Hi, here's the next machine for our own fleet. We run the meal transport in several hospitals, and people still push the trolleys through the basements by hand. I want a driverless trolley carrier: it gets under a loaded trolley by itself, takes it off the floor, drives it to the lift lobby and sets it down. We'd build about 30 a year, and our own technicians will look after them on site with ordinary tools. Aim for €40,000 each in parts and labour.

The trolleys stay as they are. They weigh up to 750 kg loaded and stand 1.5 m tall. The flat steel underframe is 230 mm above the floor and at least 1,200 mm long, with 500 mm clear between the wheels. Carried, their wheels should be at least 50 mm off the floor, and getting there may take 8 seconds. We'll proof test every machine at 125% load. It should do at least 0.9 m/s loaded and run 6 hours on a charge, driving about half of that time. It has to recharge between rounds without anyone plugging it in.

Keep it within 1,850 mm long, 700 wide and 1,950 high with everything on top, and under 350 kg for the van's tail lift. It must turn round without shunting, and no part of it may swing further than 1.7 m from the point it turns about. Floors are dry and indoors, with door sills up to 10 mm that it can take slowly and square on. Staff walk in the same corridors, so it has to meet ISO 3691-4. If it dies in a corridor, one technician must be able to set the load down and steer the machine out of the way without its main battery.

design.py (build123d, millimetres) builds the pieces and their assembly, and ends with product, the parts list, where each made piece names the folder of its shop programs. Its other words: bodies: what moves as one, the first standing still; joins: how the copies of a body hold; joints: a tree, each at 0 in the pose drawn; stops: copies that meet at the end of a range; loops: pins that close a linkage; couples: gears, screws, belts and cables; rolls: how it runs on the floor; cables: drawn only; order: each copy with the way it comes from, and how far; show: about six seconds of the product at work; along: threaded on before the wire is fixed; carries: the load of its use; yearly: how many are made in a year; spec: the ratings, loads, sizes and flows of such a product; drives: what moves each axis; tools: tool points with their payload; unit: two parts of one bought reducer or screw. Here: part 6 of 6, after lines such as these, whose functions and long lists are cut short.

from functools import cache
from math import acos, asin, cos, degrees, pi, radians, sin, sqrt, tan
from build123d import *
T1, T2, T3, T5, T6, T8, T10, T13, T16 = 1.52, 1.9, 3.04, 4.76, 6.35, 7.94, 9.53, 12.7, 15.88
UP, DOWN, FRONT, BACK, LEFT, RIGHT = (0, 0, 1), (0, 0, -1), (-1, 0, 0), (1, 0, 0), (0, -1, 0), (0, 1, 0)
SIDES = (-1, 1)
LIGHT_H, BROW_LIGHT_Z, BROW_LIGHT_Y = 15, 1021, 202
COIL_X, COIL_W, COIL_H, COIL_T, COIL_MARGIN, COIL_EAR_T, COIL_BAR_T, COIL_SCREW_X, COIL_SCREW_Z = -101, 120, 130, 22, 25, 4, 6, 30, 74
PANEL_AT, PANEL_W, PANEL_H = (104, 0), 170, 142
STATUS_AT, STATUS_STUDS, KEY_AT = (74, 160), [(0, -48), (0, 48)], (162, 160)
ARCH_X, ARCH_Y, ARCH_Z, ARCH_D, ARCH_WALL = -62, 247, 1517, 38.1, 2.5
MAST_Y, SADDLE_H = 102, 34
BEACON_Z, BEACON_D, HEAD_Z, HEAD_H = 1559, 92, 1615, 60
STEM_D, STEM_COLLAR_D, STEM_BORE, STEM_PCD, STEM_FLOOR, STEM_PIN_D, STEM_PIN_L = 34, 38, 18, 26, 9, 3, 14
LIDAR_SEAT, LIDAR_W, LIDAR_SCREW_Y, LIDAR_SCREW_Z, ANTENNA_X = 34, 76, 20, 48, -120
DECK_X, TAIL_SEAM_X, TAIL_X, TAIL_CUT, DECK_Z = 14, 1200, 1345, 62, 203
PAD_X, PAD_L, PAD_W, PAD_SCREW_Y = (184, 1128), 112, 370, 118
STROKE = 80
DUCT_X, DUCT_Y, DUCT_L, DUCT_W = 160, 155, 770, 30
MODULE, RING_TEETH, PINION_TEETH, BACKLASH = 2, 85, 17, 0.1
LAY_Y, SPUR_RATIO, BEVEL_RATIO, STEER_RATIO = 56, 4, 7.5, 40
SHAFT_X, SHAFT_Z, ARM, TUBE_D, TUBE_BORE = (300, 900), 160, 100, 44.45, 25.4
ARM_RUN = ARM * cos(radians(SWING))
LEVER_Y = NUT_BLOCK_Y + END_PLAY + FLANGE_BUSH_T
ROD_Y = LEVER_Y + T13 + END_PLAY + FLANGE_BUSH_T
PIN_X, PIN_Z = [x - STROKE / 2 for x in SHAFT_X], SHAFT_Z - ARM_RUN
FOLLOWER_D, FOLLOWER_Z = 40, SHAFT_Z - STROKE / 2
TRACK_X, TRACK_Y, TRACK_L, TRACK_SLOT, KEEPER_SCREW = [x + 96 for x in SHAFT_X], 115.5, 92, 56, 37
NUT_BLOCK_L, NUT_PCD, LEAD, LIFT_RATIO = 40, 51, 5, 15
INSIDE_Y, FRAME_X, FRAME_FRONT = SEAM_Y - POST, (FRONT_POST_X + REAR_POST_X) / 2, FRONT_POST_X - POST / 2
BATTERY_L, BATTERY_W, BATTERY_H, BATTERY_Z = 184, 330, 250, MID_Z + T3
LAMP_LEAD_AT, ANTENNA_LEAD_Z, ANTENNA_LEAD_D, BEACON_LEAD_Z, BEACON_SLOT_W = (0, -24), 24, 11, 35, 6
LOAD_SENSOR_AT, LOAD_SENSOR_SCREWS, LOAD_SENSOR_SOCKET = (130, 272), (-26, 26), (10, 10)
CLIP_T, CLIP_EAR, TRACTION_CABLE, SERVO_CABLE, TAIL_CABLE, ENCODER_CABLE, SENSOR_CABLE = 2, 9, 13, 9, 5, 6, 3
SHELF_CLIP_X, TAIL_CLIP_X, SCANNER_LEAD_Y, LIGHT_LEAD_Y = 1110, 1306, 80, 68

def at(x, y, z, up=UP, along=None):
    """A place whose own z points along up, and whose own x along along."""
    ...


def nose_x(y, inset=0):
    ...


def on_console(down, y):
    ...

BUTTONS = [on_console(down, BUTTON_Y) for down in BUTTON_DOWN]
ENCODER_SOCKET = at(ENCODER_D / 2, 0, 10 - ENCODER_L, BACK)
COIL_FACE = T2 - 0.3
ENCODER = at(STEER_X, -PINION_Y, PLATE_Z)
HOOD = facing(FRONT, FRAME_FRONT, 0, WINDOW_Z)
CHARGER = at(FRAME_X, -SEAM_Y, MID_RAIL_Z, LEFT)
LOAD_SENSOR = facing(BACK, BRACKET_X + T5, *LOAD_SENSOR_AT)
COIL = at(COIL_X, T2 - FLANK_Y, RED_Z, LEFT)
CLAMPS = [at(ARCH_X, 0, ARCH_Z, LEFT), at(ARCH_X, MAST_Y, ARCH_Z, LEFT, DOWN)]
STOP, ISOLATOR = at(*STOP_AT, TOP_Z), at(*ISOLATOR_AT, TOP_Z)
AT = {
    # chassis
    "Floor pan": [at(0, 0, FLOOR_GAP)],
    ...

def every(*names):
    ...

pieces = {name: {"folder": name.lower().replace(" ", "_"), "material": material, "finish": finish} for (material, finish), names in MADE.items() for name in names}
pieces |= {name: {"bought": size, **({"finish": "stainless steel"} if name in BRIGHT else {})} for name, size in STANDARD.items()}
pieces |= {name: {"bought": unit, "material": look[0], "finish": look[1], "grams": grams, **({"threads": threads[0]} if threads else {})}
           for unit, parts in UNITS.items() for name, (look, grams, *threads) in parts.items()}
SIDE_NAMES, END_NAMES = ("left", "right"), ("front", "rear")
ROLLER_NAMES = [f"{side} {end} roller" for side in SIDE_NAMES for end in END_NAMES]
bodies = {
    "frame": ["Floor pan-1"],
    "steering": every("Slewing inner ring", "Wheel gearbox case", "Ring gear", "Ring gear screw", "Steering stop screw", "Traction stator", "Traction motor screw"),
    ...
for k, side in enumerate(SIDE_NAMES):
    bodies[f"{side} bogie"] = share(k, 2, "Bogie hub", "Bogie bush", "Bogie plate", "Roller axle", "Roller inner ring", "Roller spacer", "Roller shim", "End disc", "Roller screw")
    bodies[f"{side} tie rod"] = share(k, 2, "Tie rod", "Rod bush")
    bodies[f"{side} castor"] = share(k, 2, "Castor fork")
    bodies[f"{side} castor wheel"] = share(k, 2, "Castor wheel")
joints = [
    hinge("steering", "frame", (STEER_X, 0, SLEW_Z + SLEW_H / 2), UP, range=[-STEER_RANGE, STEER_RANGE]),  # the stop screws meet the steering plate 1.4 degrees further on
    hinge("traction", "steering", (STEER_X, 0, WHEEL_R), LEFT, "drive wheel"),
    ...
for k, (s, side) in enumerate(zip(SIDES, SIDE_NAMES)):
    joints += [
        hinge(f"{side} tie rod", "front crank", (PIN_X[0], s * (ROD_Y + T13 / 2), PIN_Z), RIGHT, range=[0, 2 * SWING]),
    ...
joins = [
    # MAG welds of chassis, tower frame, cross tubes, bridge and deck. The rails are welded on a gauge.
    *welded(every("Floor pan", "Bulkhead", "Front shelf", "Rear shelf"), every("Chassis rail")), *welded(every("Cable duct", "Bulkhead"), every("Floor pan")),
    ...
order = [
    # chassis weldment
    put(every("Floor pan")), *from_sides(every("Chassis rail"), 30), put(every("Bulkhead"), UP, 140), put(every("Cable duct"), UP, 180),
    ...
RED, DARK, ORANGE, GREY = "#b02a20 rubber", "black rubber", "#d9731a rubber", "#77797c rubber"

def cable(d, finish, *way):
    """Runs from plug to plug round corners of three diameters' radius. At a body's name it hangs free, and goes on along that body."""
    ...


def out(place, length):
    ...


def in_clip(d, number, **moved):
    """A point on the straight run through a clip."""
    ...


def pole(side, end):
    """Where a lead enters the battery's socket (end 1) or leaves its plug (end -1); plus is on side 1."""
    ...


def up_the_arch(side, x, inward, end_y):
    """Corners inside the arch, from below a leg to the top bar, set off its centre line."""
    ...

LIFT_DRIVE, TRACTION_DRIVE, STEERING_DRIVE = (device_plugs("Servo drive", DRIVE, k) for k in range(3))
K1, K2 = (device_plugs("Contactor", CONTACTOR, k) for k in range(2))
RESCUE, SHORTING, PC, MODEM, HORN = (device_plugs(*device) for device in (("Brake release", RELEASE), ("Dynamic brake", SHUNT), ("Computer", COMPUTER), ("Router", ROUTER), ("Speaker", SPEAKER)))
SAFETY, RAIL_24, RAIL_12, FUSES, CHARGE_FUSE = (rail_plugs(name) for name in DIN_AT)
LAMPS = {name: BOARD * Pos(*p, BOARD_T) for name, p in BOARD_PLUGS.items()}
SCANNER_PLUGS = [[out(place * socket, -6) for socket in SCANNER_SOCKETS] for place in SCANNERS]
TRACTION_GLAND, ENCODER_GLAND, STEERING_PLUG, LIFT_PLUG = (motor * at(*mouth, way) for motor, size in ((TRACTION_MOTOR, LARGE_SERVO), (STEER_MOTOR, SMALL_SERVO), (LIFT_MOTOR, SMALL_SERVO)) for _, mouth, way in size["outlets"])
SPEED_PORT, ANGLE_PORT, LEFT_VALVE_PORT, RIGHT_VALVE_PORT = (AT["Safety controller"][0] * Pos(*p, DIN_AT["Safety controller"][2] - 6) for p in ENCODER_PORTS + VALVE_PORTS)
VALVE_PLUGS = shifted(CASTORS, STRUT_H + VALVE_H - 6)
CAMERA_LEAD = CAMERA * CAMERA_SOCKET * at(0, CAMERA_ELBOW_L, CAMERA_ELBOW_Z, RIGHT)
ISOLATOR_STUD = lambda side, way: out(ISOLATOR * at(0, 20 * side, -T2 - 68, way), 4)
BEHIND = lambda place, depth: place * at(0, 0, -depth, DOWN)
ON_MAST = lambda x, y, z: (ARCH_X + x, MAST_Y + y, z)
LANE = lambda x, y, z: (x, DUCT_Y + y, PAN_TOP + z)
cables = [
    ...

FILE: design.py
    cable(7, DARK, STEERING_DRIVE[1][0], (-273, 114, 540), (-293, -58, 540), LIFT_DRIVE[1][0]),  # DC link minus on to the lift drive
    cable(7, RED, TRACTION_DRIVE[1][3], (-273, -28, 504), (-273, -96, 504), LIFT_DRIVE[1][2]),  # DC link plus to the lift drive
    cable(7, RED, LIFT_DRIVE[1][3], (-273, -114, 530), (-290, 58, 530), STEERING_DRIVE[1][3]),  # DC link plus on to the steering drive
    cable(8, ORANGE, COIL * Pos(0, -45, COIL_FACE - COIL_T), (COIL_X, -244, 261), (-168, -244, 261), (-168, -244, 312), (-84, -244, 312), CHARGER * at(40, -190, 24, LEFT)),  # coil to charger
    cable(5, RED, CHARGER * at(-52, -26, 34, RIGHT), (-176, -254, 844), (-98, -254, 844), (-98, 135, 844), (-98, 135, 866.5), CHARGE_FUSE[0][0]),  # charger plus
    cable(7, RED, CHARGE_FUSE[1][0], (-88, 135, 943.5), (-88, 135, 1112), (-88, -20, 1112), ISOLATOR_STUD(-1, FRONT)),  # charge fuse to the battery's side of the disconnect
    cable(3, GREY, ISOLATOR * Pos(0, -34, -50), (-46, -70, 1132), (-96, -70, 1104), (-96, -272, 1104), (-164, -272, 1000), (-164, -268, 560), CHARGER * at(-40, -26, 44, RIGHT)),  # the disconnect's auxiliary contact to the charger's enable input
    cable(5, DARK, CHARGER * at(-52, -26, 46, RIGHT), (-176, -266, 828), (-112, -266, 828), (-112, 120, 828), (-112, 120, 866), FUSES[0][3]),  # charger minus
    cable(4, GREY, CHARGER * at(-64, -26, 44, RIGHT), (-188, -264, 1094), (-108, -264, 1094), (-108, -14, 1094), PC[1][3]),  # charger data
    cable(7, RED, ISOLATOR_STUD(1, RIGHT), (-46, 108, 1112), (-60, 108, 943), FUSES[1][2]),  # control plus
    cable(7, DARK, pole(0, -1), (-229, 108, 596), (-229, 173, 596), (-184, 173, 596), (-184, 240, 596), (-184, 240, 760), (-92, 240, 760), (-92, 240, 866), (-92, 108, 866), FUSES[0][2]),  # control minus
    cable(5, DARK, FUSES[1][0], (-76, 84, 944), (-76, 24, 944), RAIL_24[1][4]),  # 48 V to the 24 V converter
    cable(5, DARK, FUSES[0][0], (-76, 84, 866), (-76, 48, 866), RAIL_12[0][1]),  # 48 V to the 12 V converter
    cable(5, DARK, RAIL_24[1][1], (-76, -12, 944), (-76, -72, 944), (-44, -72, 944), (-44, -40, 944), SAFETY[1][8]),  # 24 V to the safety controller
    cable(5, DARK, RAIL_24[1][2], (-68, 0, 944), (-68, 0, 912), (-68, 40, 912), (-68, 40, 960), (-108, 40, 960), PC[0][5]),  # 24 V to the computer
    cable(5, GREY, LAMPS["spot"], (-196, 84, 943), (-196, 84, 868), (-196, 0, 868), HOOD * at(*LAMP_LEAD_AT, 11.5, DOWN)),  # spot lamp
    cable(4, DARK, RAIL_24[0][4], (-68, 24, 866), (-68, 140, 868), (-68, 140, 836), (-192, 140, 836), (-192, 138, 943), LAMPS["supply"]),  # 24 V to the lamp board
    cable(4, DARK, RAIL_12[0][0], (-80, 36, 866), (-80, 36, 836), (-180, 36, 836), (-179, -63, 836), MODEM[0][0]),  # 12 V to the router
    cable(4, GREY, SAFETY[0][0], (-48, -136, 866), (-48, -224, 868), (-48, -224, 484), (-48, -140, 484), (-207, -140, 484), K1[1][0]),  # coil and mirror contact of K1
    cable(4, GREY, SAFETY[0][1], (-76, -124, 866), (-76, -124, 820), (-76, -224, 820), (-200, -224, 820), (-200, -224, 488), (-200, -172, 488), (-240, -172, 488), (-240, -52, 488), (-207, -54, 488), K2[1][0]),  # coil and mirror contact of K2
    cable(4, GREY, K1[0][0], (-207, -140, 392), (-207, -164, 392), (-216, -164, 512), (-263, -173, 512), SHORTING[1][1]),  # the dynamic brake's coil, beside that of K1
    cable(4, GREY, LEFT_VALVE_PORT, (-64, -128, 921), (-64, -290, 921), (-120, -290, 880), (-212, -262, 880), (-212, -262, 240), (-176, -232, 226), VALVE_PLUGS[0]),  # coil and position switch of the left castor's valve
    cable(4, GREY, RIGHT_VALVE_PORT, (-62, -48, 921), (-62, 200, 924), (-76, 266, 924), (-120, 266, 880), (-120, 266, 240), (-176, 232, 226), VALVE_PLUGS[1]),  # coil and position switch of the right castor's valve
    cable(5, GREY, SAFETY[0][2], (-68, -112, 866), (-68, -112, 820), (-68, -236, 820), (-200, -236, 820), (-200, -236, 304), (-200, -76, 304), (-284, -96, 304), LIFT_DRIVE[0][2]),  # drive bus
    cable(5, GREY, LIFT_DRIVE[0][0], (-273, -58, 324), (-273, -10, 324), TRACTION_DRIVE[0][2]),  # drive bus
    cable(5, GREY, TRACTION_DRIVE[0][0], (-273, 28, 324), (-273, 76, 324), STEERING_DRIVE[0][2]),  # drive bus
    cable(5, GREY, RESCUE[0][0], (-261, 156, 324), (-273, 114, 324), STEERING_DRIVE[0][0]),  # brake release to the drive bus
    cable(ENCODER_CABLE, GREY, SPEED_PORT, (-28, -104, 905), (-28, -136, 908), (-48, -168, 910), (-48, -248, 910), (-48, -248, 322), (-78, -218, 322), (-78, -160, 322), (-239, -160, 322), in_clip(ENCODER_CABLE, 0, z=322), in_clip(ENCODER_CABLE, 0, z=430), (-184, 0, 530), (-146, -12, 530), "steering", out(ENCODER_GLAND, 6), ENCODER_GLAND),  # wheel speed
    cable(ENCODER_CABLE, GREY, ANGLE_PORT, (-20, -72, 905), (-20, -128, 932), (-48, -168, 932), (-48, -260, 932), (-48, -260, 306), (-76, -226, 306), (-76, -170, 306), (-40, -102, 306), (-40, -102, 218), out(ENCODER * ENCODER_SOCKET, -6)),  # steering angle
    cable(5, GREY, SAFETY[0][3], (-48, -100, 866), (-48, -100, 900), (-48, -232, 900), (-48, -232, 284), (-48, -124, 284), (-48, -124, 124), (-218, -124, 123), SCANNER_PLUGS[0][1]),  # front scanner
    cable(5, GREY, SAFETY[0][4], (-60, -88, 866), (-60, -88, 820), (-60, -280, 820), (-32, -280, 780), (-32, -280, 170), (-62, -192, 170), (-62, -192, 79), SCANNER_PLUGS[1][2]),  # left scanner
    cable(5, GREY, SAFETY[0][5], (-76, -76, 866), (-76, -76, 824), (-76, 240, 824), (-62, 240, 170), (-62, 192, 170), (-62, 192, 79), SCANNER_PLUGS[2][2]),  # right scanner
    cable(TAIL_CABLE, GREY, SAFETY[0][6], (-76, -64, 866), (-76, -64, 836), (-128, -64, 836), (-128, -240, 836), (-244, -240, 836), (-244, -240, 240), (-244, 148, 240), (-12, 148, 240), (-12, 148, 72), (60, 148, 72), (100, 148, 72), LANE(DUCT_X - 10, 8, 5), LANE(965, 8, 5), (1015, 84, 60), in_clip(TAIL_CABLE, 1, x=1050), in_clip(TAIL_CABLE, 1, x=1130), (1166, 80, 98), (1242, 80, 98), (1242, 80, 166), SCANNER_PLUGS[3][0]),  # tail scanner
    cable(TAIL_CABLE, GREY, LAMPS["tail"], (-200, 100, 887), (-200, 100, 856), (-200, -248, 856), (-200, -248, 296), (-200, -104, 296), (-200, -104, 244), (-200, 120, 244), (-12, 120, 244), (-12, 120, 84), (60, 120, 84), (100, 124, 84), LANE(DUCT_X - 10, 4, 14), LANE(955, 4, 14), (1005, 74, 60), in_clip(TAIL_CABLE, 0, x=1040), in_clip(TAIL_CABLE, 0, x=1130), (1166, 68, 98), (1222, 68, 98), in_clip(TAIL_CABLE, 2, x=1222), in_clip(TAIL_CABLE, 2, x=1318), out(AT["Tail light strip"][0] * Pos(-LIGHT_LEAD_Y, 0), 2)),  # tail light
    cable(3, GREY, SAFETY[0][7], (-52, -52, 866), (-52, -52, 886), (-52, -236, 886), (-52, -236, 283), (-58, -200, 283), (-58, -112, 283), (-58, -112, 90), (150, -124, 90), (150, 100, 90), (118, 100, 90), (118, 100, 186), (118, 52, 186), out(AT["Lift switch"][0], 46)),  # upper lift switch
    cable(3, GREY, SAFETY[0][8], (-52, -40, 866), (-52, -40, 844), (-52, -104, 844), (-52, -104, 872), (-52, -228, 872), (-52, -228, 292), (-52, -116, 292), (-52, -116, 96), (184, -116, 96), (184, 60, 96), out(AT["Lift switch"][1], 46)),  # lower lift switch
    cable(6, GREY, PC[1][0], (-108, -94, 1076), (-108, -248, 1076), (-108, -248, 976), (-56, -247, 976), *up_the_arch(-1, 6, 0, 0), CLAMPS[0] * Pos(-28, 0), out(CAMERA_LEAD, 11), CAMERA_LEAD),  # camera
    cable(5, GREY, PC[1][6], (-108, 68, 1076), (-108, 244, 1076), (-108, 244, 976), (-62, 243, 976), *up_the_arch(1, 0, 4, MAST_Y - 2.5), ON_MAST(0, -2.5, HEAD_Z + LIDAR_SEAT)),  # lidar
    cable(4, GREY, SAFETY[1][0], (-52, -136, 944), (-52, -104, 944), (-52, -104, 1004), (-50, -143, 1004), BEHIND(STOP, 40)),  # stop button
    cable(3, GREY, SAFETY[1][1], (-84, -124, 944), (-84, -124, 1086), (-84, -166, 1086), out(BEHIND(BUTTONS[0], 40), 10), BEHIND(BUTTONS[0], 40)),  # mode button
    cable(3, GREY, SAFETY[1][2], (-84, -112, 944), (-84, -112, 1090), (-130, -112, 1090), (-130, -166, 1090), out(BEHIND(BUTTONS[1], 40), 10), BEHIND(BUTTONS[1], 40)),  # start button
    cable(3, GREY, SAFETY[1][3], (-80, -100, 944), (-80, -100, 1064), (-80, -188, 1078), (-152, -188, 1078), (-152, -166, 1078), out(BEHIND(BUTTONS[2], 40), 10), BEHIND(BUTTONS[2], 40)),  # reset button
    cable(3, GREY, SAFETY[1][4], (-76, -88, 944), (-76, -88, 1040), (-76, -188, 1040), (-187, -188, 1040), (-187, -166, 1052), out(BEHIND(BUTTONS[3], 40), 10), BEHIND(BUTTONS[3], 40)),  # mode button
    cable(3, GREY, PC[0][1], (-108, -67.5, 968), (-90, -156, 968), (-90, -156, 1030), (-90, -192, 1030), (-216, -192, 1030), (-216, -166, 1036), out(BEHIND(BUTTONS[4], 40), 10), BEHIND(BUTTONS[4], 40)),  # service socket
    cable(3, GREY, SAFETY[1][5], (-84, -76, 944), (-84, -76, 1076), (-228, -76, 1076), (-228, -76, 1024), (-227, 160, 1024), out(BEHIND(on_console(*KEY_AT), 40), 10), BEHIND(on_console(*KEY_AT), 40)),  # key switch
    cable(SENSOR_CABLE, GREY, SAFETY[1][6], (-80, -64, 944), (-80, -64, 968), (-56, -64, 968), (-56, -64, 920), (-56, -270, 920), (-36, -270, 920), (-36, -270, 298), (-64, -246, 298), (-64, -180, 298), (-32, -116, 298), (-32, -116, 110), in_clip(SENSOR_CABLE, 0, y=-70), in_clip(SENSOR_CABLE, 0, y=0), (26, 30, 80), "deck", (16, 100, 60), (16, 100, 150), in_clip(SENSOR_CABLE, 1, z=188), in_clip(SENSOR_CABLE, 1, z=282), LOAD_SENSOR * Pos(*LOAD_SENSOR_SOCKET, 4)),  # trolley sensor
    cable(4, GREY, SAFETY[1][7], (-80, -52, 944), (-80, -52, 988), (-48, -52, 988), (-48, -52, 956), (-108, -52, 956), (-108, -94, 956), PC[0][0]),  # safety controller to computer
    cable(4, GREY, PC[0][7], (-108, 94, 964), (-32, 96, 964), (-32, 60, 964), (-32, 60, 868), (-64, 60, 868), at(FRAME_X + 60, 60, BATTERY_Z + BATTERY_H)),  # battery data
    cable(5, GREY, PC[1][4], (-108, 14, 1084), (-208, 12, 1084), (-208, -32, 1084), (-208, -32, 1052), (-206, 0, 1052), out(BEHIND(on_console(*PANEL_AT) * Pos(0, -30), 30), 14), BEHIND(on_console(*PANEL_AT) * Pos(0, -30), 30)),  # touch panel
    cable(3, GREY, PC[1][7], (-108, 94, 1068), (-108, 160, 1068), (-136, 160, 1068), (-136, 160, 1096), (-160, 160, 1096), out(BEHIND(on_console(*STATUS_AT), 18), 14), BEHIND(on_console(*STATUS_AT), 18)),  # status display
    cable(3, GREY, PC[1][5], (-108, 40, 1084), (-108, 112, 1084), (-184, 112, 1084), (-184, 112, 943), LAMPS["data"]),  # lamp board data
    cable(5, GREY, PC[1][2], (-108, -40, 1084), (-108, -84, 1084), (-179, -84, 1084), MODEM[1][1]),  # router
    cable(3, GREY, PC[1][1], (-108, -68, 1080), (-200, -68, 1080), (-200, -140, 1080), (-175, -140, 1080), HORN[1][0]),  # speaker
    cable(3, DARK, MODEM[1][0], (-179, -63, 960), (-180, 224, 960), (-180, 224, 984), (-100, 224, 984), (-100, 248, 984), (-69, 249, 984), *up_the_arch(1, -7, -2, MAST_Y + 2.6), ON_MAST(-2, 2.6, ARCH_Z + 17), ON_MAST(-2, 2.6, HEAD_Z + ANTENNA_LEAD_Z), ON_MAST(ANTENNA_X, 0, HEAD_Z + ANTENNA_LEAD_Z), ON_MAST(ANTENNA_X, 0, HEAD_Z + 8)),  # antenna
    cable(3, GREY, LAMPS["beacon"], (-184, 68, 915), (-184, 248, 916), (-55, 249, 916), *up_the_arch(1, 7, -2, MAST_Y + 2.6), ON_MAST(1.2, 2.6, ARCH_Z + 17), ON_MAST(1.2, 2.6, ARCH_Z + SADDLE_H + BEACON_LEAD_Z - 1), ON_MAST(0, STEM_D / 2, ARCH_Z + SADDLE_H + BEACON_LEAD_Z + 1)),  # beacon
    cable(3, GREY, LAMPS["brow"], (-188, 120, 887), (-188, 120, 1028), at(nose_x(120, 10), 120, BROW_LIGHT_Z + LIGHT_H / 2, BACK)),  # brow light
    cable(3, GREY, LAMPS["right"], (-188, 140, 887), (-188, 224, 888), (-188, 224, 1052), (-133, 224, 1052), out(AT["Side light strip"][1], 2)),  # right light
    cable(3, GREY, LAMPS["left"], (-200, 80, 887), (-200, -224, 888), (-200, -224, 1052), (-133, -224, 1052), out(AT["Side light strip"][0], 2)),  # left light
]

product = {
    "name": "RoboCaddy III hospital trolley carrier",
    "yearly": 30,
    "pieces": pieces,
    "bodies": bodies,
    "joins": joins,
    "joints": joints,
    "stops": [{"joint": "lift", "at": 0, "between": ["Pad cross tube-1", "Deck buffer-1"]}, {"joint": "lift", "at": STROKE, "between": ["Stop plate-1", "Guide housing-1"]}],
    "loops": [
        *[{"between": ["deck", f"{end} crank"], "type": "slot", "along": BACK, "at": (x + ARM_RUN, TRACK_Y + T16 / 2, FOLLOWER_Z), "axis": RIGHT} for end, x in zip(END_NAMES, SHAFT_X)],
        {"between": ["nut", "rear crank"], "at": (PIN_X[1], LEVER_Y + T13 / 2, PIN_Z), "axis": RIGHT},
        *[{"between": [f"{side} tie rod", "nut"], "at": (PIN_X[1], s * (ROD_Y + T13 / 2), PIN_Z), "axis": RIGHT} for s, side in zip(SIDES, SIDE_NAMES)],
    ],
    "couples": [
        {"follows": "pinion", "drive": "steering", "ratio": -RING_TEETH / PINION_TEETH, "between": ["Pinion-1", "Ring gear-1"]},
        {"follows": "encoder", "drive": "steering", "ratio": -RING_TEETH / PINION_TEETH, "between": ["Measuring pinion-1", "Ring gear-1"]},
        {"follows": "steering rotor", "drive": "pinion", "ratio": STEER_RATIO, "between": ["Steering gearbox input-1", "Steering gearbox output-1"], "unit": True},
        {"follows": "layshaft", "drive": "traction", "ratio": BEVEL_RATIO, "between": ["Wheel gearbox layshaft-1", "Wheel gearbox output-1"], "unit": True},
        {"follows": "traction rotor", "drive": "layshaft", "ratio": -SPUR_RATIO, "between": ["Wheel gearbox input-1", "Wheel gearbox layshaft-1"], "unit": True},
        {"follows": "ball screw", "drive": "nut", "ratio": -360 / LEAD, "between": ["Ball screw-1", "Ball nut-1"], "unit": True},
        {"follows": "lift rotor", "drive": "ball screw", "ratio": LIFT_RATIO, "between": ["Lift gearbox input-1", "Lift gearbox output-1"], "unit": True},
    ],
    "drives": [
        {"joint": "steering", "by": ["Steering stator-1", "Steering rotor-1"], "rated": 120, "peak": 240, "speed": 60, "brake": True},
        {"joint": "traction", "by": ["Traction stator-1", "Traction rotor-1"], "rated": 85, "peak": 200, "speed": 600, "brake": True},
        # The lift's drive pulls down with 2 kN at most. Its encoder ends the stroke, and the upper switch is set to trip just before the hard stop.
        {"joint": "lift", "by": ["Lift stator-1", "Lift rotor-1"], "rated": 15000, "peak": 20000, "speed": 16, "brake": True},
    ],
    "tools": [{"on": "Deck plate-1", "at": (sum(PAD_X) / 2, 0, DECK_Z + T6), "payload_kg": 750}],
    "rolls": {"along": FRONT, "driven_by": "traction", "wheels": [["traction", "Drive tyre-1"], *[[name, f"Roller tyre-{k + 1}"] for k, name in enumerate(ROLLER_NAMES)],
                                                                   *[[f"{side} castor wheel", f"Castor wheel-{k + 1}"] for k, side in enumerate(SIDE_NAMES)]]},
    "carries": [{"on": every("Load pad"), "newtons": 7360}],
    "cables": cables,
    "order": order,
    "show": [{"move": {"traction": -360}, "seconds": 1.2}, {"move": {"lift": STROKE}, "seconds": 1.2}, {"light": True, "move": {"traction": 0}, "seconds": 1.2},
             {"move": {"lift": 0}, "seconds": 1}, {"move": {"steering": 90}, "seconds": 0.8}, {"move": {"steering": 0}, "seconds": 0.8}],
    "spec": {"size": [1655, 630, 1732], "grams": 300000, "volts": 51.2, "run_hours": 6},
}
